EV converters and electric boat yards keep asking us for an AC charging inlet: the type 2 socket on the vehicle's side, three-phase, 63 A, up to 480 V. They buy it bare and crimp on their own cable (16 mm² fine-stranded cores, 0.5 to 1 mm² signal wires, round jacket of 22 to 30 mm), and they want to be able to take it apart again. Count on 10,000 a year, at a mid-market price. We're a plastics moulding and turning shop; our moulds can have slides, but no lifters.

The charging face is IEC 62196-2 type 2 male, so it's fixed. The block is 50.7 to 51.6 mm across and 33.5 long, in a 64.5 groove. There are five 6 mm pins and two 3 mm pins, the foremost starting 4 mm behind the block's face. Earth is central, L1 and N are 16 to each side, L2 and L3 8 to each side and 13.9 down, the signal pins 8 to each side and 11.2 up. Earth makes first and CP last, each at least 2 mm apart from the phases. A crooked connector can push one pin straight back with 100 N, and we promise 10,000 matings. Some buyers add a lock actuator at the left, right or top: two screws 31 mm apart, its pin 22.5 mm behind the block's face.

It goes on the outside of a body panel with four countersunk M6 screws, 70 mm apart in height and 74 across, upright or leaning back up to 30°. Keep it within 135 mm across, 25 mm proud of the panel, 150 mm behind it and 450 g. It lives outdoors, -30 to +50 °C. Rain will get into the face and must run out by itself into an 8 mm bore hose, which will get tugged with 50 N or so. The wiring side has to be IP67. The driver needs a weather cover that works with gloves on and can't get lost.

## Design

**What the fixed face leaves open**

The standard settles the block, the groove and the pins' places. I choose how the pins are held, how the cover locks, where the water goes and how the rear is sealed. The loads are 63 A continuous, 100 N straight back on any one pin, 50 N across the drain hose, and a driver who keeps twisting the cover after it is shut. For that I take 5 N m.

**One insulating body**

Flange, barrel and contact block are one moulding in PBT-GF30 V0, a flame-retardant plastic that I expect to stand pins at up to 100 °C. The alternative is an aluminium flange round a plastic insert. Its 35 cm³ would add about 40 g (1.1 g/cm³ more), two thirds of my slack in mass, and it would need earthing.

The flange is 120 mm across. The screws lie on a radius of 50.9 mm and their countersinks reach 57.2, so little less would do. It is 4.5 mm thick, which leaves 1.5 mm of plain hole under each countersink. There are no metal sleeves, so the M6 screws get lock nuts and only 1.2 N m, at most about 1 kN each.

Four pads stand round the barrel: three for the lock actuator, one below for the drain. Four slides form them. Each lock pad has a window and two screw bosses 31 mm apart. A PC-ABS cover closes it over a 3 mm sponge gasket, squeezed to 2 mm because the cover seats on the bosses.

**Pins that the installer can fit**

Pins moulded into the block would seal well, but nobody could then crimp a cable to them on a bench. Pins held by snap fingers would need slots in the very sleeves that have to seal. So each pin enters from behind, and its collar stops on a shoulder in the block. One retainer with three screws holds all seven, its tubes pressing on the collars. An O-ring in each collar is squeezed 28% (1.5 mm cord in a 1.08 mm gap).

The power and earth pins are silver-plated copper. The nose has 28 mm² and carries 2.2 A/mm²; the crimp barrel at its sight hole has about 22.7 mm² and carries 2.8. Brass would have more than three times the resistance. The signal pins carry next to nothing, so they are free-cutting brass. All are turned.

For 480 V I work to 5.8 mm through air and 7.3 mm along surfaces. At the front the nearest noses are 9.3 mm apart in a straight line (13.76 − 3 − 1.5). Behind, the collars of neighbouring power pins are only 5 mm apart, so the retainer's tubes reach 4.6 mm into the block's sleeves. The path over the walls is then about 13 mm.

**Who touches first**

The earth pin is metal to its end, 28 mm from its shoulder. On the live pins the last 4 mm is a moulded PA6 tip, which also keeps a finger off the metal. The CP pin is 7 mm shorter than earth. So earth leads the phases by 4 mm (3.2 at full diameter), and CP trails them by 3 mm. On unplugging CP parts first, and the station can switch off before the power contacts open.

**A cover without lifters**

A hinged lid needs a spring and a latch, and presses its seal unevenly. A bayonet cap presses evenly and has one moving piece. A steel rope of 0.8 mm, 150 mm long, keeps it on the inlet.

The bayonet's lips point inwards and would trap the housing in a mould without lifters. I therefore mould them as a separate ring and weld it ultrasonically on a collar of the flange. The cap has the same problem, with lugs inside a deep rim, and the same answer: cap and rim are two mouldings, and the weld between them traps the seal.

The cap turns 60° to a stop. Its silicone lip is bent 1.2 mm and keeps the lugs pulled against the ring's lips; ridges 0.5 mm high click into notches in the lugs.

**Getting rain out**

A hole in the groove alone would leave water round all seven pins once the inlet leans back. Holes of 3 mm lead from each bore towards the groove: the signal bores drain through the earth bore and the lower phases, L1 and N through the lower phases. The drain pad's slide makes all these holes through its window, so they need no tool of their own.

In line with the lock pads, the holes would end 3.9 mm short of the bores' floors, and up to 3.5 mm of water would stay behind them when the inlet leans back. The drain pad therefore sits 6.4 mm further back than the lock pads, and its holes end at the floors. Holes from L1 and N through the sides of the block would need lock windows over 4 mm taller, which a buyer's actuator might not cover. Instead the drain's window is 24.6 mm wide and takes their holes too. A gutter leads to it from the groove's floor. At a fall of 8° about 0.9 mm of water would stay there, so it falls 39° (1.6 mm in 2).

A spigot moulded on the housing would point backwards, across the path of the slide that forms the window. It is therefore part of a screwed-on PC-ABS elbow, with a smallest bore of 4.3 mm.

**Keeping water off the crimps**

A seven-hole grommet would have to fit every make of core. A folded EPDM boot only has to fit the round jacket. A bought hose clamp holds its cuff on the barrel. The boot's end lip of 21.2 mm grips jackets of 22 to 25 mm; cut off along a moulded ridge, it leaves a 25 mm lip for 26 to 30 mm.

**Order of assembly**

1. Weld the ring to the housing.
2. Mould the tips on the live pins and fit the O-rings.
3. Push the pins in from behind and screw the retainer down. The installer draws them out again to crimp.
4. Screw on the covers and the elbow over their gaskets.
5. Fit boot and clamp.
6. Lay the seal in the rim, weld the cap in, and screw the rope's eyes to flange and rim.

**Check against the brief**

- Charging face: met. The block is 50.8 mm at its face and 51.4 at its foot, the groove 64.5 at its floor, widening by 0.6 mm of draft to its mouth. The 6 and 3 mm pins sit at the places given, and the foremost start 4 mm behind the block's face.
- Contact order: met, 3.2 and 3 mm against 2.
- 63 A, 480 V: sections (at least 22.7 mm² against the cable's 16) and distances met by working. Contacts of 0.3 milliohm would give 3.6 W (3 × 63² × 0.0003); the temperature is to be tested.
- 100 N straight back on a pin: met for a single push. The tubes bear at 5 MPa on a power collar and 7 on a signal collar. The retainer's plate sees about 26 MPa (33 N × 27 mm on 33 mm of net width), against about 50 that PBT-GF30 bears at 100 °C. The worst screw carries 68 N, 1.6 MPa in shear round its thread. Repeated pushes are to be tested.
- Size: met. 120 mm across (limit 135), 22 mm proud with the cap on (25), 134 mm behind the panel (150). The M6 holes are 70 by 74 mm apart, as asked.
- Mass: met, 392 g against 450.
- Cable and service: the crimp bores of 5.8 and 1.6 mm are meant for the wires given, and crimping is to be tested. The boot takes jackets of 22 to 25 and 26 to 30 mm; sizes between are to be tested. Taking apart: met, the boot's clamp and three screws free the pins.
- Hose pull: the spigot's root sees 19 MPa (50 N × 17.5 mm / 45 mm³), and PC-ABS yields at about 50. The 8 mm hose goes over a 9 mm barb without a clamp; if it slips off at 50 N in a test, it needs one. An outward pull levers up to 170 N into each screw; thread pull-out is to be tested.
- Cover: I estimate 1.8 N m to lock it; gloved use and the tether's hold are to be tested. At 5 N m each stop carries 72 N, 9.5 MPa on its face, and the ring's keys about 14 MPa without help from the weld.
- Drainage: missed in part. By working, puddles stay, though none reaches the pins; whether buyers allow them is open. If not, the drain needs a wider window, holes at the bores' lowest points and a deeper gutter. The holes of L1 and N meet the bore's wall 1.4 mm above its lowest point (7.1 − √(7.1² − 4.2²)), so about 1.5 mm of water stays there when the inlet leans back 30°. About 1.1 stays between the earth bore's two holes, and less than 0.7 in the other bores and the drain's window. In front of the flange, far below the pins, about 3 mm stays in the collar (40 − 37) and 2 in the bayonet ring (42.1 − 40). The pins start 4.1 mm from the wall, and 3.3 in the signal bores, so they stay clear by about 2.6 mm (4.1 − 1.5). The holes narrow to about 2.4 mm at the signal bores, so dirt can block them. The drainage is to be tested.
- IP67, the temperature range and 10,000 matings: to be tested. The outer plastics need UV-stable grades, not chosen yet.
- Lock actuator: met at the left, right and top. All three pads have the same window, centred 22.5 mm behind the block's face (28.5 − 6), and screws 31 mm apart.
- Price: not costed; moulds and pieces must be priced for 10,000 a year before release.

Besides the puddles, four weak spots remain. Loose cores without a round jacket are not sealed. The inlet has no cable anchorage, so the installer must clip the cable to the body behind the boot. The mating side stays open through its drain. And the panel's opening must be cross-shaped, since the elbow reaches a radius of 53 mm while the screws sit at 51. I still have to ask the buyers about the clip and the opening; if they refuse, the inlet needs a cable clamp, a flatter elbow and pads that stand out less, since their screws reach 51 mm too.

design.py (build123d, millimetres) builds the pieces and their assembly, and ends with product, the parts list, where each made piece names the folder of its shop programs. Its other words: bodies: what moves as one, the first standing still; joins: how the copies of a body hold; joints: a tree, each at 0 in the pose drawn; after: joints that move first; holds_by: the pair that keeps a setting, or hand, or load; loose: taken away before the rest moves; stops: copies that meet at the end of a range; followers: pushed along until they touch; cables: drawn only; order: each copy with the way it comes from, and how far; show: about six seconds of the product at work; stands: false if it is held, hung or bolted down; mounted: what a wall, door or bench holds; bends: pressed aside as the other moves; part_of: the larger machine; yearly: how many are made in a year; spec: the ratings, loads, sizes and flows of such a product; turn: leaves its place by turning; tools: tool points with their payload.

FILE: design.py
"""Its top side is +x."""
from math import cos, radians, sin, tan
from build123d import *

DRAFT, BORE_DRAFT, WALL, ROOT_R = 1, 0.55, 2.5, 0.6

# Face to IEC 62196-2, type 2 male
FACE_Z, BLOCK_D, BLOCK_L, BLOCK_FLAT, BLOCK_CORNER = 6, 50.8, 33.5, 18.45, 8  # at the face; the flat is 18.6 half way down
GROOVE_D, GROOVE_FLAT, GROOVE_CORNER, MOUTH_WALL = 64.5, 25.5, 12, 3.2
MOUTH_LEAD, BLOCK_LEAD = 1.5, 1
POWER_BORE, PILOT_BORE, BORE_L, PIN_SETBACK = 14.75, 10.25, 29, 4  # at the face; 14.5 and 10 half way down
PE_AT, PP_AT, CP_AT = (0, 0), (11.2, -8), (11.2, 8)
LIVE_AT = [(0, -16), (-13.9, -8), (-13.9, 8), (0, 16)]  # L1, L2, L3, N
POWER_AT, PILOT_AT = [PE_AT, *LIVE_AT], [PP_AT, CP_AT]
FLOOR_Z = FACE_Z + BLOCK_L

# Housing
FLANGE_D, FLANGE_Z, FLANGE_T, FLANGE_BEVEL = 120, 11.3, 4.5, (2, 0.9)
FLANGE_BACK = FLANGE_Z + FLANGE_T
MOUNT_PITCH, MOUNT_D, MOUNT_SINK = (70, 74), 6.6, 12.6  # for M6 screws to ISO 7046 with lock nuts, at 1.2 N m
BARREL_D, BARREL_FLAT, SHOULDER_Z = 69, 28, 41.5
GUSSET_L, GUSSET_H, GUSSET_T, SEAM = 3, 8, 2, 0.2
SEAT_D, SEAT_BORE, SEAT_TOP, BEAD, BEAD_L = 65, 60.4, 60.5, 0.6, 2.5  # boot seat
WELL_D, WELL_FLAT, WELL_Z = 48.2, 17.1, 38  # hollow behind the block
CORE_D, CORE_R, CORE_ANGLES, TOP_CORE_D, TOP_CORE_X = 4.2, 21.2, (56, 120, 180, 240, 304), 3.5, 13
SLEEVE_WALL, SLEEVE_TOP, SLEEVE_LEAD, COLLAR_PLAY, NOSE_PLAY = 1.5, 49.5, 0.5, 0.2, 0.3
POST_D, POST_R, POST_TOP, POST_PILOT, POST_DEPTH = 6.2, 27, 50, 2.45, 8
ANCHOR_AT, ANCHOR_D, ANCHOR_Z, ANCHOR_PILOT, ANCHOR_DEPTH = (0, 52), 6, 7.5, 1.85, 6  # tether boss

# Ultrasonic shear joints, drawn as moulded: each wall stands WELD_SHEAR into its mate and melts as it sinks home
WELD_SHEAR, WELD_TRAVEL, WELD_LEAD, WELD_PLAY = 0.3, 1, 0.5, 0.1
RING_D, RING_BORE, COLLAR_BORE, COLLAR_Z, COLLAR_FOOT_D, COLLAR_FOOT_Z = 88.8, 84.2, 80, 5.6, 85.4, 8.2
KEY_W, KEY_H = 3, 2.5

# Pads: angle and reach of the boss ends; ports: width, height and screw pitch
LOCK_PADS, DRAIN_PAD = [(270, 43), (0, 35), (90, 43)], (180, 40.8)
LOCK_PORT, DRAIN_PORT = (23, 11, 31), (31, 12, 38.5)
PAD_Z, DRAIN_Z, PAD_ROOT, BOSS_D, RIB_T = 28.5, 34.9, 25, 8.2, 2.6  # the drain sits further back, at the bores' floors
PORT_WALL, PAD_PILOT, PAD_DEPTH, BOSS_FLOOR = 3.2, 2.25, 8.1, 30.8
PORT_R, GASKET_T, GASKET_GAP = 1, 3, 2
WINDOW_R, TAB_T, TAB_L = 0.6, 1.5, 4
COVER_L, COVER_H, COVER_R, PLATE_T, PLATE_HOLE = 39.5, 15.5, 5, 2.5, 3
DRAIN_EAR_D, DRAIN_PLATE, DRAIN_T, ELBOW_W = 10, (18, 18), 3.2, 9
SPIGOT_D, SPIGOT_BORE, SPIGOT_L, SPIGOT_OUT, DRAIN_BORE = 8.2, 5.6, 23, 7.9, 4.5
BARB_D, BARB_L, BARB_LAND, BARB_TIP = 9, 7, 2, 7.4

# Drainage, for a face that is upright or leans back by up to 30 degrees
WEEP, WEEP_Z, WEEP_ROOT = 3, 33.9, 26
WEEPS = [(5, PP_AT[0]), (10.5, LIVE_AT[0][0])]  # distance to each side, and the height that the hole reaches
GUTTER_W, GUTTER_R, GUTTER_FALL = 5, 37, 1.6

# Pins: nose, collar, O-ring groove and cord, crimp barrel, its bore and its length
POWER_PIN = dict(nose=6, collar=11, root=9.1, cord=1.5, barrel=8, bore=5.8, length=16)  # 16 mm2
PILOT_PIN = dict(nose=3, collar=6.5, root=4.6, cord=1.5, barrel=3.2, bore=1.6, length=8)  # 0.5 to 1 mm2
CONTACTS = [(POWER_AT, POWER_BORE, POWER_PIN), (PILOT_AT, PILOT_BORE, PILOT_PIN)]
PIN_COLLAR_L, GLAND_RATIO, PIN_EDGE, PIN_POINT, BARREL_FLOOR, SIGHT_Z, SIGHT_D = 6.9, 1.4, 0.3, 0.8, 2, 10.5, 1
O_RING_STRETCH = 0.1
NOSE_L = WELL_Z - FACE_Z - PIN_SETBACK
CP_SHORT, TIP_L, TIP_END, DRILL_POINT = 7, 4, 5.2, 0.18  # earth and PP meet first, then the tipped live pins, then CP
STUD_L, STUD_D, STUD_NECK, STUD_NECK_L = 2.8, 3.4, 2.4, 1.5
RETAINER_D, RETAINER_HOLE, TUBE_WALL, TUBE_PLAY, TUBE_Z, TUBE_TOP = 60.2, 3.2, 2, 1, WELL_Z + PIN_COLLAR_L, 64

# Boot: crest radius and height of each fold
BOOT_WALL, BOOT_TOP, CUFF_D, CUFF_GRIP, HEM_D = 1.8, 150, 68.8, 0.35, 70.4
FOLDS = [(35.7, 61.5)] + [(31.7 - 2.7 * i, 71.5 + 10 * i) for i in range(5)]
FOLD_BAND, FOLD_TUCK, FOLD_R = 5, (2.8, 1.8), 3
# The neck grips a jacket of 22 to 25; cut off along the ridge, it leaves a lip of 25 bore for one of 26 to 30
STEP_D, STEP_Z, RIDGE_D, RIDGE_Z, NECK_D, NECK_BORE = 31, 118, 33.6, 132.5, 26, 21.2
LIP_D, LIP_H, BOOT_ANGLE = 22.6, 2.4, 45

# Hose clamp
BAND_D, BAND_T, BAND_W, BAND_Z, WORM_ANGLE, WORM_R = 68.6, 0.6, 12, 45, -24, 39
WORM_D, WORM_CASE_D, WORM_CASE_L, WORM_NECK_L, WORM_HEAD, WORM_HEAD_L = 6.8, 8.8, 14, 3.5, 7, 5.5
LAP_START, LAP_ARC, SLOT_ROWS, SLOT_ARC, SLOT_W, SLOT_L = -23, 55, (-27, 15), 16, 1.4, 8

# Cap and bayonet
CAP_AT, CAP_ANGLE, CAP_CLEAR = (-108.5, 14.5), 81.5, 20
CAP_D, CAP_BORE, CAP_H, CAP_FLOOR, CAP_EDGE, DISC_D = 95, 90, 11, 3, 1, 75
LUG_D, LUG_W, LUG_T, GRIP_WAIST, GRIP_R, CAP_RIB = 83, 40, 2.4, 10.5, 75, (1.5, 2)
CAP_RIB_PITCH = 17
CAP_NECK, CAP_STEP, CAP_LEDGE = 72.8, 1, 0.9
CAP_WELD_Z = CAP_FLOOR - WELD_LEAD - WELD_TRAVEL
EAR_R, EAR_D, EAR_TOP, EYE_PILOT = 51, 7, 5.2, 1.75
SEAL_D, SEAL_BORE, SEAL_T, SEAL_ROOT_D, SEAL_TIP_D = 87.4, 73, 2.5, 79.4, 85.6
SEAL_FOOT_D, SEAL_FLEX, SEAL_RIB, SEAL_EDGE = 82.2, 1.2, 0.7, 0.7
SEAL_TOP = CAP_FLOOR + SEAL_T
LIP_BORE, LIP_TOP, LOCK_ANGLE, RAMP_L, RAMP_RISE, STOP_H = 75.8, 2.4, 60, 10, 1.5, 2
DETENT_ANGLE, DETENT_H, DETENT_CREST, DETENT_FLANK = 21, 0.5, 0.6, 20  # the angle is ahead of the lug's middle
CAP_SHUT = CAP_H - LUG_T - LIP_TOP
SEAL_H = CAP_SHUT + SEAL_FLEX - CAP_FLOOR

# Tether: 150 of 7x7 wire rope between two eyes, which swivel on pivots under washers
EYE_D, EYE_HOLE, EYE_T, EYE_L, EYE_SLEEVE, EYE_CRIMP_L = 6.6, 4.3, 0.7, 11.5, 3.2, 7.5
PIVOT_D, PIVOT_H, WASHER_D, WASHER_HOLE, WASHER_T = 4, 1, 6, 2.7, 0.5
ROPE_D, ROPE_BOW, EAR_ANGLE = 0.8, [-48, 75, 7], -80
ROPE_LOOP, ANCHOR_ANGLE, EAR_SWING = [30, 55, 6], -20, 105
EYE_RANGES = [[outward - swing, outward + swing]  # until the sleeve meets the bayonet ring or the cap's rim
              for outward, swing in ((90 - ANCHOR_ANGLE, 127), (-EAR_ANGLE, 106))]

UP = (Align.CENTER, Align.CENTER, Align.MIN)
REAR, FRONT = (0, 0, 1), (0, 0, -1)


def level(z):
    return Plane.XY.offset(z)


def polar(r, angle):
    return r * cos(radians(angle)), r * sin(radians(angle))


def pad_plane(angle, reach):
    """A pad's face: z outward, y toward the boot."""
    z = DRAIN_Z if angle == DRAIN_PAD[0] else PAD_Z
    return Plane((*polar(reach, angle), z), x_dir=(*polar(1, angle + 90), 0), z_dir=(*polar(1, angle), 0))


def flatted(d, flat, corner):
    """The type 2 outline: a circle with one flat."""
    with BuildSketch() as outline:
        Circle(d / 2)
        split(bisect_by=Plane.YZ.offset(flat), keep=Keep.BOTTOM)
        fillet(outline.vertices().group_by(Axis.X)[-1], corner)
    return outline.sketch


def groove_room():
    """The recess that takes the connector's shroud."""
    with BuildPart() as room:
        with BuildSketch(level(FLOOR_Z)):
            add(flatted(GROOVE_D, GROOVE_FLAT, GROOVE_CORNER))
        extrude(amount=-BLOCK_L)
        draft(room.faces() - room.faces().filter_by(Plane.XY), level(FLOOR_Z), BORE_DRAFT)
    return room.part


def contact_block():
    with BuildPart() as block:
        with BuildSketch(level(FACE_Z)):
            add(flatted(BLOCK_D, BLOCK_FLAT, BLOCK_CORNER))
        extrude(amount=BLOCK_L)
        draft(block.faces() - block.faces().filter_by(Plane.XY), level(FACE_Z), -BORE_DRAFT)
        chamfer(block.edges().group_by(Axis.Z)[0], BLOCK_LEAD)
    return block.part


def gutter():
    """Runs along the bottom of the groove, from the collar and from the floor to the drain's window."""
    sill, floor = DRAIN_Z + DRAIN_PORT[1] / 2 - PORT_WALL - 0.2, GROOVE_D / 2 - 0.2
    with BuildPart() as room:
        with BuildSketch(Plane.XZ):
            Polygon((-GUTTER_R, FACE_Z), (0.3 - GUTTER_R, sill), (-floor - GUTTER_FALL, sill), (-floor, FLOOR_Z),
                    (-floor, FACE_Z), align=None)
        extrude(amount=GUTTER_W / 2, both=True)
        draft(room.faces().filter_by(Plane.XZ), level(FACE_Z), BORE_DRAFT)
    return room.part


def weeps():
    """Holes in line with the drain's window: pilots drain through PE, L2 and L3, and L1 and N through L2 and L3."""
    rise = WEEP_Z - DRAIN_Z
    with BuildPart() as room:
        for across, top in WEEPS:
            with BuildSketch(pad_plane(DRAIN_PAD[0], WEEP_ROOT)), Locations([(-across, rise), (across, rise)]):
                RectangleRounded(WEEP, WEEP, WINDOW_R)
            extrude(amount=-WEEP_ROOT - top, taper=BORE_DRAFT)
    return room.part


def pad(length, width, height, pitch, rib):
    """Two screw bosses, ribbed to the flange, and the port between them."""
    with BuildPart() as bosses:
        with BuildSketch():
            Rectangle(pitch, BOSS_D - 3)
            with GridLocations(pitch, 0, 2, 1):
                Circle(BOSS_D / 2)
            with GridLocations(pitch + BOSS_D - RIB_T, 0, 2, 1):
                Rectangle(RIB_T, rib, align=(Align.CENTER, Align.MAX))
        extrude(amount=length)
        draft(bosses.faces() - bosses.faces().filter_by(Plane.XY), Plane.XY, DRAFT)
        with Locations(level(length - GASKET_GAP)):  # room for the gasket
            Box(width + 0.8, BOSS_D, GASKET_GAP, align=UP, mode=Mode.SUBTRACT)
        with BuildSketch():
            RectangleRounded(width + 0.4, height + 0.4, PORT_R)
        extrude(amount=length - GASKET_GAP, taper=DRAFT)
    return bosses.part


def make_housing():
    back, seat = FLANGE_BACK, SEAT_D / 2
    shear, foot = RING_BORE / 2 + WELD_SHEAR, COLLAR_FOOT_D / 2
    pads = [(*place, *LOCK_PORT) for place in LOCK_PADS] + [(*DRAIN_PAD, *DRAIN_PORT)]
    with BuildPart() as housing:
        with BuildSketch(Plane.XZ) as section:  # flange, barrel and beaded boot seat
            Polygon((0, FLANGE_Z), (FLANGE_D / 2 - FLANGE_BEVEL[0], FLANGE_Z),
                    (FLANGE_D / 2 - 0.05, FLANGE_Z + FLANGE_BEVEL[1]), (FLANGE_D / 2, back),
                    (BARREL_D / 2, back), (BARREL_D / 2, SHOULDER_Z), (seat, SHOULDER_Z), (seat, SEAT_TOP - BEAD_L),
                    (seat + BEAD, SEAT_TOP - BEAD_L + BEAD), (seat, SEAT_TOP), (SEAT_BORE / 2 + 0.3, SEAT_TOP),
                    (SEAT_BORE / 2, SHOULDER_Z), (0, SHOULDER_Z), align=None)
            fillet(section.vertices().sort_by_distance((BARREL_D / 2, SHOULDER_Z))[0], 0.8)
            fillet(section.vertices().sort_by_distance((BARREL_D / 2, back))[0], ROOT_R)
            Polygon((COLLAR_BORE / 2, FLANGE_Z), (COLLAR_BORE / 2 + 0.1, COLLAR_Z), (shear - WELD_LEAD, COLLAR_Z),
                    (shear, COLLAR_Z + WELD_LEAD), (shear, COLLAR_FOOT_Z), (foot - 0.05, COLLAR_FOOT_Z + 0.3),
                    (foot, FLANGE_Z), align=None)  # collar: lead-in, shear wall, and a foot that guides the ring
        revolve()
        with BuildSketch(level(FLANGE_Z)), PolarLocations(RING_D / 2, 2, 90):  # keys for the ring
            Rectangle(WALL, KEY_W, align=(Align.MAX, Align.CENTER))
        extrude(amount=-KEY_H, taper=DRAFT)
        with BuildSketch(Plane.XZ):  # flat on the barrel's top side
            Polygon((BARREL_FLAT, back + 0.3), (BARREL_D / 2 + 1, back + 0.1), (BARREL_D / 2 + 1, FLOOR_Z - 0.3),
                    (BARREL_FLAT, FLOOR_Z - 0.5), align=None)
        extrude(amount=BARREL_D / 2, both=True, mode=Mode.SUBTRACT)
        for angle in range(45, 360, 90):  # gussets
            with BuildSketch(Plane.XZ.rotated((0, 0, angle))):
                with Locations((BARREL_D / 2 - 0.2, back - 0.2)):
                    Polygon((0, 0), (GUSSET_L, 0), (0, GUSSET_H), align=None)
            extrude(amount=GUSSET_T / 2, both=True)
        with BuildSketch(level(back)), PolarLocations(BARREL_D / 2 - SEAM, 4, 45):  # seams above the gussets
            RegularPolygon(2 * SEAM, 4)
        extrude(amount=SHOULDER_Z - back - 1)
        with BuildSketch(pad_plane(DRAIN_PAD[0], PAD_ROOT)):  # wall round the gutter
            Rectangle(GUTTER_W + 2 * WALL, DRAIN_Z - back + 1, align=(Align.CENTER, Align.MAX))
        extrude(amount=DRAIN_PAD[1] - GASKET_GAP - PAD_ROOT, taper=DRAFT)

        for angle, reach, width, height, pitch in pads:
            with Locations(pad_plane(angle, PAD_ROOT)):
                add(pad(reach - PAD_ROOT, width, height, pitch, pad_plane(angle, PAD_ROOT).origin.Z - back + 1))
            with BuildSketch(pad_plane(angle, reach - GASKET_GAP)):  # window into the groove
                RectangleRounded(width - 2 * PORT_WALL, height - 2 * PORT_WALL, WINDOW_R)
            extrude(amount=PAD_ROOT - reach, taper=BORE_DRAFT, mode=Mode.SUBTRACT)
            with Locations(-pad_plane(angle, reach)), GridLocations(pitch, 0, 2, 1):
                depth = max(PAD_DEPTH, reach - BOSS_FLOOR)
                Cone(PAD_PILOT / 2, PAD_PILOT / 2 - depth * tan(radians(BORE_DRAFT)), depth, align=UP, mode=Mode.SUBTRACT)

        with BuildSketch(level(FLANGE_Z)):  # mouth, groove and contact block
            add(flatted(GROOVE_D + 2 * MOUTH_WALL, GROOVE_FLAT + MOUTH_WALL, GROOVE_CORNER + MOUTH_WALL))
        extrude(amount=FACE_Z - FLANGE_Z, taper=DRAFT)
        add(groove_room(), mode=Mode.SUBTRACT)
        chamfer(housing.faces().filter_by_position(Axis.Z, FACE_Z - 0.01, FACE_Z + 0.01)[0].inner_wires()[0].edges(), MOUTH_LEAD)
        add(contact_block())
        add([gutter(), weeps()], mode=Mode.SUBTRACT)
        with BuildSketch(level(SHOULDER_Z)):  # well and coring behind the block
            add(flatted(WELL_D, WELL_FLAT, BLOCK_CORNER - 2))
        extrude(amount=WELL_Z - SHOULDER_Z, taper=DRAFT, mode=Mode.SUBTRACT)
        with BuildSketch(level(WELL_Z)):
            with Locations([polar(CORE_R, angle) for angle in CORE_ANGLES]):
                Circle(CORE_D / 2)
            with Locations((TOP_CORE_X, 0)):
                Circle(TOP_CORE_D / 2)
        extrude(amount=FACE_Z + WALL - WELL_Z, taper=BORE_DRAFT, mode=Mode.SUBTRACT)
        for places, bore, pin in CONTACTS:  # contact bores and the pins' sealing sleeves
            with BuildSketch(level(FACE_Z)), Locations(places):
                Circle(bore / 2)
            extrude(amount=BORE_L, taper=BORE_DRAFT, mode=Mode.SUBTRACT)
            with BuildSketch(level(WELL_Z)), Locations(places):
                Circle(pin["collar"] / 2 + SLEEVE_WALL)
            extrude(amount=SLEEVE_TOP - WELL_Z, taper=BORE_DRAFT)
            seal = (pin["collar"] + COLLAR_PLAY) / 2
            with Locations(level(WELL_Z)), Locations(places):
                Cone(seal, seal + 0.11, SLEEVE_TOP - WELL_Z, align=UP, mode=Mode.SUBTRACT)
            with Locations(level(SLEEVE_TOP)), Locations(places):
                CounterSinkHole((pin["nose"] + NOSE_PLAY) / 2, seal + SLEEVE_LEAD, SLEEVE_TOP - FACE_Z, 40)
        with BuildSketch(level(SHOULDER_Z)), PolarLocations(POST_R, 3):  # retainer posts
            Circle(POST_D / 2)
            Rectangle(POST_D / 2 + 1, POST_D, align=(Align.MIN, Align.CENTER))
        extrude(amount=POST_TOP - SHOULDER_Z, taper=DRAFT)
        with Locations(level(POST_TOP)), PolarLocations(POST_R, 3):
            Hole(POST_PILOT / 2, POST_DEPTH)

        with Locations((*ANCHOR_AT, ANCHOR_Z)):
            Cone(ANCHOR_D / 2, ANCHOR_D / 2 + 0.1, FLANGE_Z - ANCHOR_Z, align=UP)
            Cylinder(PIVOT_D / 2, 2 * PIVOT_H)
            Hole(ANCHOR_PILOT / 2, ANCHOR_DEPTH)
        with Locations(-level(FLANGE_Z)), GridLocations(*MOUNT_PITCH, 2, 2):
            CounterSinkHole(MOUNT_D / 2, MOUNT_SINK / 2, FLANGE_T, 90)
    return housing.part


def detent(z, angle, play=0):
    """A ridge across both lips; with play, the notch in both lugs that drops over it."""
    height = DETENT_H + play
    with BuildPart() as ridge:
        with BuildSketch(Plane.YZ.rotated((0, 0, angle))), Locations((0, z)):
            Trapezoid(DETENT_CREST + 2 * height / tan(radians(DETENT_FLANK)), height, DETENT_FLANK, align=(Align.CENTER, Align.MIN))
        extrude(amount=RING_BORE / 2 + 1, both=True)
    return ridge.part


def keyways():
    with BuildPart() as room:
        with BuildSketch(level(FLANGE_Z)):
            Rectangle(KEY_W + 2 * WELD_PLAY, RING_D + WALL)
        extrude(amount=-KEY_H - 2 * WELD_PLAY, taper=DRAFT)
    return room.part


def make_bayonet_ring():
    # Welded on the housing's collar, so that its lips leave a plain mould
    notch, bore, skirt = LUG_W + 0.8, RING_BORE / 2, COLLAR_FOOT_D / 2 + WELD_PLAY
    step = COLLAR_Z + WELD_LEAD + WELD_TRAVEL
    with BuildPart() as ring:
        with BuildSketch():  # two lips
            Circle(bore + 1)
            Circle(LIP_BORE / 2, mode=Mode.SUBTRACT)
            Rectangle(RING_D, notch, mode=Mode.SUBTRACT)
        extrude(amount=LIP_TOP, taper=DRAFT)
        add(detent(LIP_TOP, LOCK_ANGLE + DETENT_ANGLE))
        with Locations(level(LIP_TOP)):
            Cylinder(LIP_BORE / 2 + 0.3, STOP_H, align=UP, mode=Mode.SUBTRACT)
        for angle in (0, 180):  # ramps
            with BuildSketch(Plane.YZ.rotated((0, 0, angle))), Locations((notch / 2, LIP_TOP)):
                Polygon((0, 0), (0, -RAMP_RISE), (RAMP_L, 0), align=None)
            extrude(amount=RING_D / 2, mode=Mode.SUBTRACT)
        with BuildSketch(level(LIP_TOP - 1)):  # stops at both ends of the turn
            with PolarLocations(0, 2, LOCK_ANGLE), Locations((0, LUG_W / 2)):
                Rectangle(RING_D / 2, WALL, align=Align.MIN)
            with PolarLocations(0, 2), Locations((0, -notch / 2 - WALL - 0.1)):
                Rectangle(RING_D / 2, WALL, align=Align.MIN)
            Circle(bore + 1, mode=Mode.INTERSECT)
            Circle(LIP_BORE / 2 + 0.3, mode=Mode.SUBTRACT)
        extrude(amount=STOP_H + 1)
        with BuildSketch(Plane.XZ):  # wall: a flat face for horn and seal, the shearing step, and a skirt that traps the flash
            Polygon((bore - 0.1, 0), (RING_D / 2 - 0.1, 0), (RING_D / 2 + 0.1, FLANGE_Z), (skirt + 0.05, FLANGE_Z),
                    (skirt, step), (bore, step), align=None)
        revolve()
        add(keyways(), mode=Mode.SUBTRACT)
    return ring.part


def port_tabs(width, height, pitch):
    """Two tabs that carry a gasket and centre its plate in the window."""
    with BuildPart() as tabs:
        with BuildSketch(), GridLocations(width - 2 * PORT_WALL - TAB_T - 0.4, 0, 2, 1):
            Rectangle(TAB_T, height - 2 * PORT_WALL - 0.6)
        extrude(amount=-TAB_L, taper=DRAFT)
    return tabs.part


def make_pad_cover():
    with BuildPart() as cover:
        with BuildSketch():
            RectangleRounded(COVER_L, COVER_H, COVER_R)
        extrude(amount=PLATE_T, taper=DRAFT)
        fillet(cover.edges().group_by(Axis.Z)[-1], 0.6)
        with GridLocations(LOCK_PORT[2], 0, 2, 1):
            Hole(PLATE_HOLE / 2)
        add(port_tabs(*LOCK_PORT))
    return cover.part


def spigot_plane(offset):
    """Square to the drain spigot: y toward the plate."""
    return Plane((0, offset, SPIGOT_OUT), x_dir=(1, 0, 0), z_dir=(0, 1, 0))


def spigot_bore():
    with BuildPart() as bore, Locations(spigot_plane(-WALL)):
        Cone(SPIGOT_BORE / 2 - 0.25, SPIGOT_BORE / 2, SPIGOT_L + WALL, align=UP)
    return bore.part


def make_drain_elbow():
    half = ELBOW_W / 2
    with BuildPart() as elbow:
        with BuildSketch() as plate:
            end = (DRAIN_PORT[2] + DRAIN_EAR_D) / 2
            w, h = DRAIN_PLATE[0] / 2, DRAIN_PLATE[1] / 2
            Polygon((-w, -h), (w, -h), (end, -half), (end, half), (w, h), (-w, h), (-end, half), (-end, -half))
            fillet([v for v in plate.vertices() if abs(v.X) > w + 1], DRAIN_EAR_D / 2)
        extrude(amount=DRAIN_T, taper=DRAFT)
        fillet(elbow.edges().group_by(Axis.Z)[-1], 0.5)
        with GridLocations(DRAIN_PORT[2], 0, 2, 1):
            Hole(PLATE_HOLE / 2)
        with BuildSketch(spigot_plane(-half)) as body:
            Polygon((-half, -half), (half, -half), (half + 0.2, SPIGOT_OUT - 1), (-half - 0.2, SPIGOT_OUT - 1), align=None)
            fillet(body.vertices().group_by(Axis.Y)[0], half - 0.2)
        extrude(amount=ELBOW_W)
        draft(elbow.faces().filter_by(Plane.XZ).sort_by(Axis.Y)[0], level(DRAIN_T), DRAFT)  # closed end
        with BuildSketch(level(SPIGOT_OUT)):  # barbed spigot for a hose of 8 bore
            barb = SPIGOT_L - BARB_L
            Polygon((0, half), (SPIGOT_D / 2, half), (SPIGOT_D / 2, barb - 0.2), (BARB_D / 2, barb),
                    (BARB_D / 2, barb + BARB_LAND), (BARB_TIP / 2, SPIGOT_L), (0, SPIGOT_L), align=None)
        revolve(axis=spigot_plane(0).location.z_axis)
        with BuildSketch(spigot_plane(0)):  # web to the plate
            Rectangle(WALL, SPIGOT_OUT - 1, align=(Align.CENTER, Align.MIN))
        extrude(amount=h - 0.6)
        add(spigot_bore(), mode=Mode.SUBTRACT)
        with BuildSketch():
            Circle(DRAIN_BORE / 2)
        extrude(amount=SPIGOT_OUT, taper=BORE_DRAFT, mode=Mode.SUBTRACT)
        add(port_tabs(*DRAIN_PORT))
    return elbow.part


def gasket(width, height, pitch):
    with BuildPart() as frame:  # drawn free; its plate seats on the bosses and squeezes it by a third
        with BuildSketch():
            RectangleRounded(width, height, PORT_R)
            RectangleRounded(width - 2 * PORT_WALL, height - 2 * PORT_WALL, WINDOW_R, mode=Mode.SUBTRACT)
        extrude(amount=-GASKET_T)
    return frame.part


def make_pad_gasket():
    return gasket(*LOCK_PORT)


def make_drain_gasket():
    return gasket(*DRAIN_PORT)


def contact_pin(reach, nose, collar, root, cord, barrel, bore, length, stud=False):
    """Nose, collar with its O-ring groove, and crimp barrel with a sight hole. The collar's front is z = 0."""
    with BuildPart() as pin:
        Cylinder(collar / 2, PIN_COLLAR_L, align=UP)
        chamfer(pin.edges().filter_by(GeomType.CIRCLE), PIN_EDGE)
        Cylinder(barrel / 2, PIN_COLLAR_L + length, align=UP)
        chamfer(pin.edges().sort_by(Axis.Z)[-1], PIN_EDGE)
        with Locations(level(-reach)):
            Cylinder(nose / 2, reach, align=UP)
        if stud:  # keys the insulating tip
            with Locations(level(-reach - STUD_L)):
                Cylinder(STUD_NECK / 2, STUD_L, align=UP)
                Cylinder(STUD_D / 2, STUD_L - STUD_NECK_L, align=UP)
        else:
            chamfer(pin.edges().sort_by(Axis.Z)[0], PIN_POINT)
        with BuildSketch(Plane.XZ):
            with Locations((root / 2, PIN_COLLAR_L / 2)):
                Rectangle(cord, GLAND_RATIO * cord, align=(Align.MIN, Align.CENTER))
            with Locations((0, PIN_COLLAR_L + BARREL_FLOOR)):
                Polygon((0, -DRILL_POINT * bore), (bore / 2, 0), (bore / 2, length), (0, length), align=None)
        revolve(mode=Mode.SUBTRACT)
        with BuildSketch(Plane.YZ), Locations((0, SIGHT_Z)):
            Circle(SIGHT_D / 2)
        extrude(amount=barrel, mode=Mode.SUBTRACT)
    return pin.part


def make_power_pin():
    return contact_pin(NOSE_L - TIP_L, **POWER_PIN, stud=True)


def make_earth_pin():
    return contact_pin(NOSE_L, **POWER_PIN)


def make_pp_pin():
    return contact_pin(NOSE_L, **PILOT_PIN)


def make_cp_pin():
    return contact_pin(NOSE_L - CP_SHORT, **PILOT_PIN)


def make_pin_tip():
    with BuildPart() as tip:  # finger guard moulded on a live pin
        with Locations(level(-NOSE_L)):
            Cone(TIP_END / 2, POWER_PIN["nose"] / 2, TIP_L, align=UP)
        fillet(tip.edges().sort_by(Axis.Z)[0], PIN_POINT)
        add(make_power_pin(), mode=Mode.SUBTRACT)
    return tip.part


def make_pin_retainer():
    with BuildPart() as retainer:  # its tubes reach into the sleeves, bear on the pins' collars and part the crimps
        with BuildSketch(level(POST_TOP)):
            Circle(RETAINER_D / 2)
            with PolarLocations(POST_R, 3):
                Circle(RETAINER_HOLE / 2, mode=Mode.SUBTRACT)
        extrude(amount=WALL)
        for places, _, pin in CONTACTS:
            inner = (pin["barrel"] + TUBE_PLAY) / 2
            for outer, end in ((pin["collar"] / 2, TUBE_Z), (inner + TUBE_WALL, TUBE_TOP)):
                with BuildSketch(level(POST_TOP)), Locations(places):
                    Circle(outer)
                extrude(amount=end - POST_TOP, taper=DRAFT)
            with Locations(level(TUBE_Z)), Locations(places):
                Cone(inner, inner + 0.2, TUBE_TOP - TUBE_Z, align=UP, mode=Mode.SUBTRACT)
        for z in (POST_TOP, POST_TOP + WALL):
            rims = retainer.edges().filter_by_position(Axis.Z, z - 0.01, z + 0.01)
            fillet([rim for rim in rims if RETAINER_HOLE + 1 < rim.bounding_box().size.X < RETAINER_D / 2], ROOT_R)
    return retainer.part


def make_boot():
    crests = [(r, z + side * FOLD_BAND / 2) for r, z in FOLDS for side in (-1, 1)]
    valleys = [(r - FOLD_TUCK[0], z - FOLD_BAND / 2 - FOLD_TUCK[1]) for r, z in FOLDS[1:]]
    valleys += [(CUFF_D / 2, BAND_Z + BAND_W + 0.3), (STEP_D / 2, STEP_Z)]
    neck = [(STEP_D / 2, RIDGE_Z), (NECK_D / 2, RIDGE_Z + 3), (NECK_D / 2, BOOT_TOP - LIP_H), (LIP_D / 2, BOOT_TOP)]
    with BuildPart() as boot:
        with BuildSketch(Plane.XZ) as section:
            side = sorted(crests + valleys + neck, key=lambda point: point[1])
            Polygon((0, SHOULDER_Z), (CUFF_D / 2, SHOULDER_Z), *side, (0, BOOT_TOP), align=None)
            for points, radius in ((crests + neck[2:3], FOLD_R), (valleys + neck[3:], ROOT_R)):
                fillet([section.vertices().sort_by_distance(point)[0] for point in points], radius)
            add(offset(amount=-BOOT_WALL, mode=Mode.PRIVATE), mode=Mode.SUBTRACT)
            Rectangle(NECK_BORE / 2, BOOT_TOP, align=Align.MIN, mode=Mode.SUBTRACT)
            Rectangle(CUFF_D / 2 - BOOT_WALL, BAND_Z, align=Align.MIN, mode=Mode.SUBTRACT)
            with Locations((SEAT_D / 2 - CUFF_GRIP, SHOULDER_Z)):  # the cuff is stretched on its seat
                Rectangle(BOOT_WALL, BAND_Z + BAND_W - SHOULDER_Z, align=Align.MIN)
            with Locations((HEM_D / 2, SHOULDER_Z)):  # hem below the clamp
                RectangleRounded(2.5, BAND_Z - SHOULDER_Z, 0.7, align=(Align.MAX, Align.MIN))
            Polygon((STEP_D / 2 - 1, RIDGE_Z - 1), (RIDGE_D / 2, RIDGE_Z - 1), (RIDGE_D / 2, RIDGE_Z + 0.8), neck[1], align=None)
            fillet([v for v in section.vertices() if abs(v.X - RIDGE_D / 2) < 0.01 and v.Y > STEP_Z], 0.7)
        revolve()
        for angle in (90, 270):  # seams over the folds
            with BuildSketch(Plane.XZ.rotated((0, 0, angle))):
                with Locations((SEAM, 0)):
                    add(section.sketch_local)
                with Locations((0, FOLDS[0][1])):
                    Rectangle(CUFF_D, STEP_Z - FOLDS[0][1], align=Align.MIN, mode=Mode.INTERSECT)
            extrude(amount=SEAM, both=True)
    return boot.part


def make_cap():
    neck, inside = CAP_NECK / 2, DISC_D / 2 - WALL - 0.3
    with BuildPart() as cap:
        with BuildSketch(level(CAP_H)):  # bayonet lugs
            Circle(LUG_D / 2)
            Rectangle(CAP_D, LUG_W, mode=Mode.INTERSECT)
        extrude(amount=-LUG_T)
        add(detent(CAP_H - LUG_T, DETENT_ANGLE, 0.1), mode=Mode.SUBTRACT)
        with BuildSketch(Plane.XZ):  # disc, with a neck for the seal and a step that shears into the rim
            Polygon((0, 0), (neck - CAP_STEP, 0), (neck - CAP_STEP, CAP_WELD_Z), (neck, CAP_WELD_Z), (neck + 0.05, SEAL_TOP),
                    (DISC_D / 2 - 0.1, SEAL_TOP), (DISC_D / 2, CAP_H), (0, CAP_H), align=None)
        revolve()
        with BuildSketch(level(CAP_H)):  # hollow of the waisted grip
            Circle(inside)
            with GridLocations(0, GRIP_WAIST + 2 * GRIP_R, 1, 2):
                Circle(GRIP_R, mode=Mode.SUBTRACT)
        extrude(amount=WALL - CAP_H, taper=DRAFT, mode=Mode.SUBTRACT)
        ends = cap.edges(Select.LAST).group_by(Axis.Z)[-1].sort_by(Axis.X)
        fillet([edge for edge in ends if abs(edge.center().X) > inside - WALL], CAP_EDGE)
        with BuildSketch(level(WALL)), GridLocations(CAP_RIB_PITCH, 0, 3, 1):  # ribs across it
            Rectangle(CAP_RIB[0], 2 * GRIP_WAIST)
        extrude(amount=CAP_RIB[1])
        with BuildSketch():  # finger wells beside the grip
            with GridLocations(0, GRIP_WAIST + 2 * GRIP_R, 1, 2):
                Circle(GRIP_R - WALL)
            Circle(inside - 0.5, mode=Mode.INTERSECT)
            fillet(vertices(), 3)
        extrude(amount=CAP_H - WALL, taper=DRAFT, mode=Mode.SUBTRACT)
        fillet(cap.edges(Select.LAST).group_by(Axis.Z)[-1], 2 * ROOT_R)
    return cap.part


def make_cap_rim():
    # Welded on the cap, so that the lugs leave a plain mould and the seal is trapped
    ledge, shear = CAP_NECK / 2 - CAP_STEP + WELD_PLAY, CAP_NECK / 2 - WELD_SHEAR  # the ledge hides the flash
    with BuildPart() as rim:
        with BuildSketch(Plane.XZ) as section:
            Polygon((ledge, 0), (CAP_D / 2, 0), (CAP_D / 2 - 0.2, CAP_H), (CAP_BORE / 2, CAP_H),
                    (CAP_BORE / 2 - 0.15, CAP_FLOOR), (shear + WELD_LEAD, CAP_FLOOR), (shear, CAP_FLOOR - WELD_LEAD),
                    (shear, CAP_LEDGE), (ledge, CAP_LEDGE), align=None)
            fillet(section.vertices().sort_by(Axis.X)[-1], CAP_EDGE)
            fillet(section.vertices().group_by(Axis.Y)[-1], 0.4)
            fillet(section.vertices().sort_by_distance((CAP_BORE / 2, CAP_FLOOR))[0], ROOT_R)
        revolve()
        with BuildSketch(level(CAP_EDGE)), Locations((EAR_R, 0)):  # tether ear
            Circle(EAR_D / 2)
            Rectangle(EAR_R - CAP_BORE / 2 - 0.5, EAR_D, align=(Align.MAX, Align.CENTER))
        extrude(amount=EAR_TOP - CAP_EDGE, taper=DRAFT)
        with Locations((EAR_R, 0)):
            Cylinder(EAR_D / 2 - 0.5, CAP_EDGE, align=UP)
            Cylinder(PIVOT_D / 2, EAR_TOP + PIVOT_H, align=UP)
            Hole(EYE_PILOT / 2)
    return rim.part


def make_cap_seal():
    """The cap pinches its inner rib; the bayonet ring's face bends its raised lip, which springs the lugs onto the detent."""
    bore, foot, tip = SEAL_BORE / 2, SEAL_FOOT_D / 2, SEAL_TIP_D / 2
    with BuildPart() as seal:
        with BuildSketch(Plane.XZ):
            Polygon((bore, 0), (foot, 0), (foot, SEAL_T / 2), (SEAL_D / 2, SEAL_H - SEAL_EDGE), (tip + 0.2, SEAL_H),
                    (tip - 0.2, SEAL_H), (SEAL_ROOT_D / 2, SEAL_T), (DISC_D / 2 - 0.1, SEAL_T),
                    (bore + SEAL_RIB, SEAL_T + SEAL_RIB), (bore, SEAL_T + SEAL_RIB), align=None)
        revolve()
    return seal.part


def make_clamp_band():
    with BuildPart() as band:
        Cylinder(BAND_D / 2 + BAND_T, BAND_W)
        with BuildSketch(Plane.XZ.rotated((0, 0, LAP_START))), Locations((BAND_D / 2 + BAND_T, 0)):  # lapped end
            Rectangle(2 * BAND_T, BAND_W)
        revolve(revolution_arc=LAP_ARC)
        with BuildSketch(Plane.XZ), Locations((WORM_R, 0)):  # worm case
            Circle(WORM_CASE_D / 2)
            Rectangle(WORM_R - BAND_D / 2 + 1, WORM_CASE_D, align=(Align.MAX, Align.CENTER))
        extrude(amount=WORM_CASE_L / 2, both=True)
        Cylinder(BAND_D / 2, BAND_W, mode=Mode.SUBTRACT)
        for start in SLOT_ROWS:  # slots for the worm
            with PolarLocations(BAND_D / 2, 3, start, SLOT_ARC):
                Box(6 * BAND_T, SLOT_W, SLOT_L, mode=Mode.SUBTRACT)
        with Locations(Plane.XZ), Locations((WORM_R, 0)):
            Hole(WORM_D / 2 + 0.05)
    return band.part


def make_clamp_worm():
    with BuildPart() as worm:  # its thread is left plain
        Cylinder(WORM_D / 2, WORM_CASE_L + 0.2)
        with Locations((0, 0, WORM_CASE_L / 2 + 0.5), (0, 0, -WORM_CASE_L / 2 - 0.5)):
            Cylinder(WORM_D / 2 + 0.4, 0.8)
        Cylinder(WORM_HEAD / 2 - 0.5, WORM_CASE_L, align=UP)
        with BuildSketch(level(WORM_CASE_L / 2 + WORM_NECK_L)):
            RegularPolygon(WORM_HEAD / 2, 6, major_radius=False)
            fillet(vertices(), 1.5)
        extrude(amount=WORM_HEAD_L)
        fillet(worm.edges().group_by(Axis.Z)[-1], 1.4)
        with Locations(worm.faces().sort_by(Axis.Z)[-1].center()):
            Box(2 * WORM_HEAD, 1.2, 3.6, mode=Mode.SUBTRACT)
    return worm.part


def make_screw(d, length):
    """Pan-head thread-forming screw with a cross recess."""
    head, height = 1.9 * d, 0.83 * d
    with BuildPart() as screw:
        with BuildSketch(Plane.XZ) as section:
            Polygon((0, -length), (0.1 * d, -length), (d / 2, 0.8 * d - length), (d / 2, 0), (head / 2, 0),
                    (head / 2, height), (0, height), align=None)
            fillet(section.vertices().sort_by_distance((head / 2, height))[0], 0.45 * d)
        revolve()
        for plane in (Plane.XZ, Plane.YZ):
            with BuildSketch(plane):
                Polygon((-0.55 * d, height), (0, 0.2 * d), (0.55 * d, height), align=None)
            extrude(amount=0.12 * d, both=True, mode=Mode.SUBTRACT)
    return screw.part


def make_o_ring(pin):
    with BuildPart() as ring:
        Torus((pin["root"] - O_RING_STRETCH + pin["cord"]) / 2, pin["cord"] / 2)
    return ring.part


def make_tether_washer():
    with BuildPart() as washer:
        Cylinder(WASHER_D / 2, WASHER_T, align=UP)
        Hole(WASHER_HOLE / 2)
    return washer.part


def make_tether_eye():
    with BuildPart() as eye:
        with BuildSketch():
            Circle(EYE_D / 2)
            Rectangle(EYE_L / 2, EYE_SLEEVE - ROPE_D, align=(Align.MIN, Align.CENTER))
            Circle(EYE_HOLE / 2, mode=Mode.SUBTRACT)
        extrude(amount=EYE_T)
        with BuildSketch(Plane.YZ.offset(EYE_L)), Locations((0, EYE_SLEEVE / 2 + 0.1)):
            Circle(EYE_SLEEVE / 2)
            Circle(ROPE_D / 2, mode=Mode.SUBTRACT)
        extrude(amount=-EYE_CRIMP_L)
    return eye.part


LOCKS = [pad_plane(*place).location for place in LOCK_PADS]
DRAIN = pad_plane(*DRAIN_PAD).location
PAD_SCREWS = [lock * Pos(side * LOCK_PORT[2] / 2, 0, PLATE_T) for lock in LOCKS for side in (-1, 1)]
DRAIN_SCREWS = [DRAIN * Pos(side * DRAIN_PORT[2] / 2, 0, DRAIN_T) for side in (-1, 1)]
CLAMP = Pos(0, 0, BAND_Z + BAND_W / 2) * Rot(0, 0, WORM_ANGLE)
WORM = CLAMP * Pos(WORM_R, 0, 0) * Rot(90, 0, 0)
CAP = Pos(*CAP_AT) * Rot(0, 0, CAP_ANGLE)
EYES = [Pos(*ANCHOR_AT, ANCHOR_Z) * Rot(0, 0, ANCHOR_ANGLE) * Rot(180, 0, 0), CAP * Pos(EAR_R, 0, EAR_TOP) * Rot(0, 0, EAR_ANGLE)]
RING_Z = WELL_Z + PIN_COLLAR_L / 2

if __name__ == "__main__":
    cover, pad_gasket, eye = make_pad_cover(), make_pad_gasket(), make_tether_eye()
    power_pin, tip = make_power_pin(), make_pin_tip()
    pad_screw, drain_screw, washer = make_screw(2.6, 10), make_screw(2.6, 10), make_tether_washer()
    retainer_screw, tether_screw = make_screw(2.9, 9.5), make_screw(2.2, 6.5)
    power_ring, pilot_ring = make_o_ring(POWER_PIN), make_o_ring(PILOT_PIN)
    assembly = Compound(children=[
        Location() * make_housing(),  # Housing-1
        Location() * make_bayonet_ring(),  # Bayonet ring-1
        *[Pos(*at, WELL_Z) * power_pin for at in LIVE_AT],  # Power pin
        *[Pos(*at, WELL_Z) * tip for at in LIVE_AT],  # Pin tip
        Pos(*PE_AT, WELL_Z) * make_earth_pin(),  # Earth pin-1
        Pos(*PP_AT, WELL_Z) * make_pp_pin(),  # PP pin-1
        Pos(*CP_AT, WELL_Z) * make_cp_pin(),  # CP pin-1
        *[Pos(*at, RING_Z) * power_ring for at in POWER_AT],  # Power O-ring
        *[Pos(*at, RING_Z) * pilot_ring for at in PILOT_AT],  # Pilot O-ring
        Location() * make_pin_retainer(),  # Pin retainer-1
        *[place * Pos(0, 0, POST_TOP + WALL) * retainer_screw for place in PolarLocations(POST_R, 3)],  # Retainer screw
        *[place * pad_gasket for place in LOCKS],  # Pad gasket
        *[place * cover for place in LOCKS],  # Pad cover
        DRAIN * make_drain_gasket(),  # Drain gasket-1
        DRAIN * make_drain_elbow(),  # Drain elbow-1
        *[place * pad_screw for place in PAD_SCREWS],  # Pad screw
        *[place * drain_screw for place in DRAIN_SCREWS],  # Drain screw
        Rot(0, 0, BOOT_ANGLE) * make_boot(),  # Boot-1
        CLAMP * make_clamp_band(),  # Clamp band-1
        WORM * make_clamp_worm(),  # Clamp worm-1
        CAP * make_cap(),  # Cap-1
        CAP * make_cap_rim(),  # Cap rim-1
        CAP * Pos(0, 0, CAP_FLOOR) * make_cap_seal(),  # Cap seal-1
        *[place * eye for place in EYES],  # Tether eye
        *[place * Pos(0, 0, PIVOT_H) * washer for place in EYES],  # Tether washer
        *[place * Pos(0, 0, PIVOT_H + WASHER_T) * tether_screw for place in EYES],  # Tether screw
    ])


def put(copies, way, travel):
    return {"put": copies, "from": list(way), "travel": travel}


def rope_end(body, place, sense):
    return [body, list((place * Pos(EYE_L, 0, EYE_SLEEVE / 2 + 0.1)).position), list(place.x_axis.direction * sense)]


SHELL = {"material": "PC-ABS V0", "finish": "#38383c plastic"}
CARRIER = {**SHELL, "material": "PBT-GF30 V0"}  # bears the live pins at up to 100 C
SPONGE = {"material": "foam", "finish": "#3f4043 rubber"}  # closed-cell EPDM sponge
STEEL = {"material": "stainless steel 304", "finish": "stainless steel"}
BLACK_STEEL = {**STEEL, "finish": "blackened steel"}
HOSE_CLAMP = {"bought": "worm-drive hose clamp 46-70 x 12, stainless", **STEEL}
PIN_SETS = [(["Earth pin-1"], "Power O-ring-1"), (["PP pin-1"], "Pilot O-ring-1"), (["CP pin-1"], "Pilot O-ring-2"),
            *[([f"Power pin-{n}", f"Pin tip-{n}"], f"Power O-ring-{n + 1}") for n in range(1, 5)]]
PLATES = [*[(lock, [f"Pad gasket-{n}"], [f"Pad cover-{n}"], [f"Pad screw-{2 * n - 1}", f"Pad screw-{2 * n}"])
            for n, lock in enumerate(LOCKS, 1)],
          (DRAIN, ["Drain gasket-1"], ["Drain elbow-1"], ["Drain screw-1", "Drain screw-2"])]
SPIGOT_END = list((DRAIN * Pos(0, SPIGOT_L - 1, SPIGOT_OUT)).position)
SWING_AT = CAP.position / 2 + Vector(REAR).cross(CAP.position) / (2 * tan(radians(CAP_ANGLE / 2)))

product = {
    "name": "Type 2 vehicle inlet, three-phase, 63 A",
    "yearly": 10000,
    "pieces": {
        "Housing": {"folder": "housing", **CARRIER},
        "Bayonet ring": {"folder": "bayonet_ring", **CARRIER},
        "Power pin": {"folder": "power_pin", "material": "copper", "finish": "silver"},  # tellurium copper
        "Pin tip": {"folder": "pin_tip", "material": "PA6 V0", "finish": "black plastic"},
        "Earth pin": {"folder": "earth_pin", "material": "copper", "finish": "silver"},  # tellurium copper
        "PP pin": {"folder": "pp_pin", "material": "brass C360", "finish": "silver"},
        "CP pin": {"folder": "cp_pin", "material": "brass C360", "finish": "silver"},
        "Pin retainer": {"folder": "pin_retainer", **CARRIER},
        "Pad gasket": {"folder": "pad_gasket", **SPONGE},
        "Pad cover": {"folder": "pad_cover", **SHELL},
        "Drain gasket": {"folder": "drain_gasket", **SPONGE},
        "Drain elbow": {"folder": "drain_elbow", **SHELL},
        "Boot": {"folder": "boot", "material": "rubber EPDM", "finish": "#3f4043 rubber"},
        "Cap": {"folder": "cap", **SHELL, "finish": "#2a282a plastic"},
        "Cap rim": {"folder": "cap_rim", **SHELL},
        "Cap seal": {"folder": "cap_seal", "material": "silicone", "finish": "#a4a8b8 rubber"},
        "Power O-ring": {"bought": "ORING 9x1.5", "material": "silicone"},
        "Pilot O-ring": {"bought": "ORING 4.5x1.5", "material": "silicone"},
        "Retainer screw": {"bought": "TAPPING 2.9x9.5", **STEEL},
        "Pad screw": {"bought": "TAPPING 2.6x10", **BLACK_STEEL},
        "Drain screw": {"bought": "TAPPING 2.6x10", **BLACK_STEEL},
        "Tether screw": {"bought": "TAPPING 2.2x6.5", **BLACK_STEEL},
        "Tether washer": {"bought": "ISO7089 M2.5", **STEEL},
        "Tether eye": {"bought": "crimp eye for 0.8 wire rope, hole 4.3", **BLACK_STEEL, "grams": 0.6},
        "Clamp band": {**HOSE_CLAMP, "grams": 18},
        "Clamp worm": {**HOSE_CLAMP, "grams": 7},
    },
    "bodies": {"inlet": ["Housing-1"], "worm": ["Clamp worm-1"], "seal": ["Cap seal-1"],
               "cap": ["Cap-1", "Cap rim-1", "Tether washer-2", "Tether screw-2"],
               "inlet eye": ["Tether eye-1"], "cap eye": ["Tether eye-2"]},
    # Both welds are ultrasonic: the ring sinks until it stands on the flange, the rim until it is flush with the cap
    "joins": [["Bayonet ring-1", "Housing-1", "weld"], ["Cap rim-1", "Cap-1", "weld"], ["Clamp band-1", "Boot-1", "clamp"],
              *[[f"Pin tip-{n}", f"Power pin-{n}", "overmould"] for n in range(1, 5)]],
    "joints": [
        {"name": "clamp", "type": "hinge", "on": "inlet", "moves": "worm", "at": list(WORM.position),
         "axis": list(WORM.z_axis.direction), "holds_by": ["Clamp worm-1", "Clamp band-1"]},
        {"name": "fit", "type": "turn-slide", "on": "inlet", "moves": "seal", "at": list(SWING_AT), "axis": list(FRONT),
         "range": [0, CAP_CLEAR], "loose": True, "after": {"fit.slide": CAP_CLEAR}},
        # The cap turns in the bayonet ring, sinks against its seal to ride over the detent, and clicks back at the stop
        {"name": "twist", "type": "turn-slide", "on": "seal", "moves": "cap", "at": [*CAP_AT, 0], "axis": list(REAR),
         "range": {"turn": [0, LOCK_ANGLE], "slide": [0, DETENT_H + 0.1]}, "after": {"fit.turn": CAP_ANGLE, "fit.slide": CAP_SHUT},
         "holds_by": ["Cap-1", "Bayonet ring-1"]},
        *[{"name": f"{body} swivel", "type": "hinge", "on": body, "moves": f"{body} eye", "at": list(place.position),
           "axis": list(REAR), "range": swing, "holds_by": "hand"} for body, place, swing in zip(("inlet", "cap"), EYES, EYE_RANGES)],
    ],
    "stops": [{"joint": "twist.turn", "at": LOCK_ANGLE, "between": ["Cap-1", "Bayonet ring-1"]}],
    "followers": [{"joint": "twist.slide", "between": ["Cap-1", "Bayonet ring-1"], "toward": -1}],
    "bends": [["Cap seal-1", "Bayonet ring-1"]],
    "cables": [{"d": ROPE_D, "finish": "stainless steel",
                "through": [rope_end("inlet eye", EYES[0], 1), ["inlet eye", ROPE_LOOP, [-0.2, 1, 0]],
                            ["cap eye", ROPE_BOW, [-1, 0.15, 0]], rope_end("cap eye", EYES[1], -1)]}],
    "order": [
        {"put": ["Housing-1"]},
        put(["Bayonet ring-1"], FRONT, 20),
        # Each tip is injection-moulded on its pin
        *[step for pin, ring in PIN_SETS for step in (
            {"group": pin[0].lower(),
             "steps": [{"put": pin[:1]}, *[put([tip], FRONT, 20) for tip in pin[1:]], put([ring], REAR, 30)]},
            put(["@" + pin[0].lower()], REAR, 60))],
        put(["Pin retainer-1"], REAR, 30),
        put([f"Retainer screw-{n}" for n in (1, 2, 3)], REAR, 30),
        *[step for place, seal, plate, screws in PLATES for step in (
            {"group": plate[0].lower(), "steps": [{"put": plate}, put(seal, -place.z_axis.direction, 20)]},
            put(["@" + plate[0].lower()], place.z_axis.direction, 30), put(screws, place.z_axis.direction, 30))],
        put(["Boot-1"], REAR, 40),
        put(["Clamp band-1", "Clamp worm-1"], REAR, 120),
        put(["Tether eye-1"], FRONT, 20),
        put(["Tether washer-1"], FRONT, 20),
        put(["Tether screw-1"], FRONT, 20),
        {"group": "cap", "steps": [{"put": ["Cap rim-1"]}, put(["Cap seal-1"], REAR, 20), put(["Cap-1"], REAR, 20),
                                   *[put([f"Tether {part}-2"], REAR, 20) for part in ("eye", "washer", "screw")]]},
        put(["@cap"], (-1, 0, 0), 30),
    ],
    "show": [{"move": {"fit.slide": CAP_CLEAR}, "seconds": 1},
             {"move": {"fit.turn": CAP_ANGLE, "cap swivel": EAR_SWING}, "seconds": 1.5},
             {"move": {"fit.slide": CAP_SHUT}, "seconds": 1}, {"move": {"twist.turn": LOCK_ANGLE}, "seconds": 1},
             {"move": {"clamp": -360}, "seconds": 1.5}],
    "stands": False, "mounted": ["Housing-1"], "part_of": "electric vehicle",
    "spec": {"mates": [["Housing-1", "type 2 male", [0, 0, FLOOR_Z], list(REAR)]],
             "swap": {"pull": list(FRONT), "grip": "Housing-1", "release": "four flange screws", "live": False, "tools": True},
             "loads": [{"on": "Earth pin-1", "newtons": 100, "way": list(REAR), "at": [*PE_AT, FACE_Z + PIN_SETBACK]},
                       {"on": "Drain elbow-1", "newtons": 50, "way": [-1, 0, 0], "at": SPIGOT_END},
                       {"joint": "twist.turn", "newton_metres": 5}],
             "flows": [{"of": "water", "bar": 0, "in": [-(BLOCK_D + GROOVE_D) / 4, 0, PAD_Z], "out": SPIGOT_END, "bore": 4},
                       *[{"of": "water", "bar": 0, "in": [x - (bore + pin["nose"]) / 4, y, PAD_Z], "out": SPIGOT_END, "bore": 2}
                         for places, bore, pin in CONTACTS for x, y in places[:2]]],
             # IP67 is for the wiring side with a cable in the boot; the mating side stays open through its drain
             "volts": 480, "amps": 63, "hz": 50, "ka": 6, "watts_lost": 3.6, "ip": "IP67", "grams": 392},
}
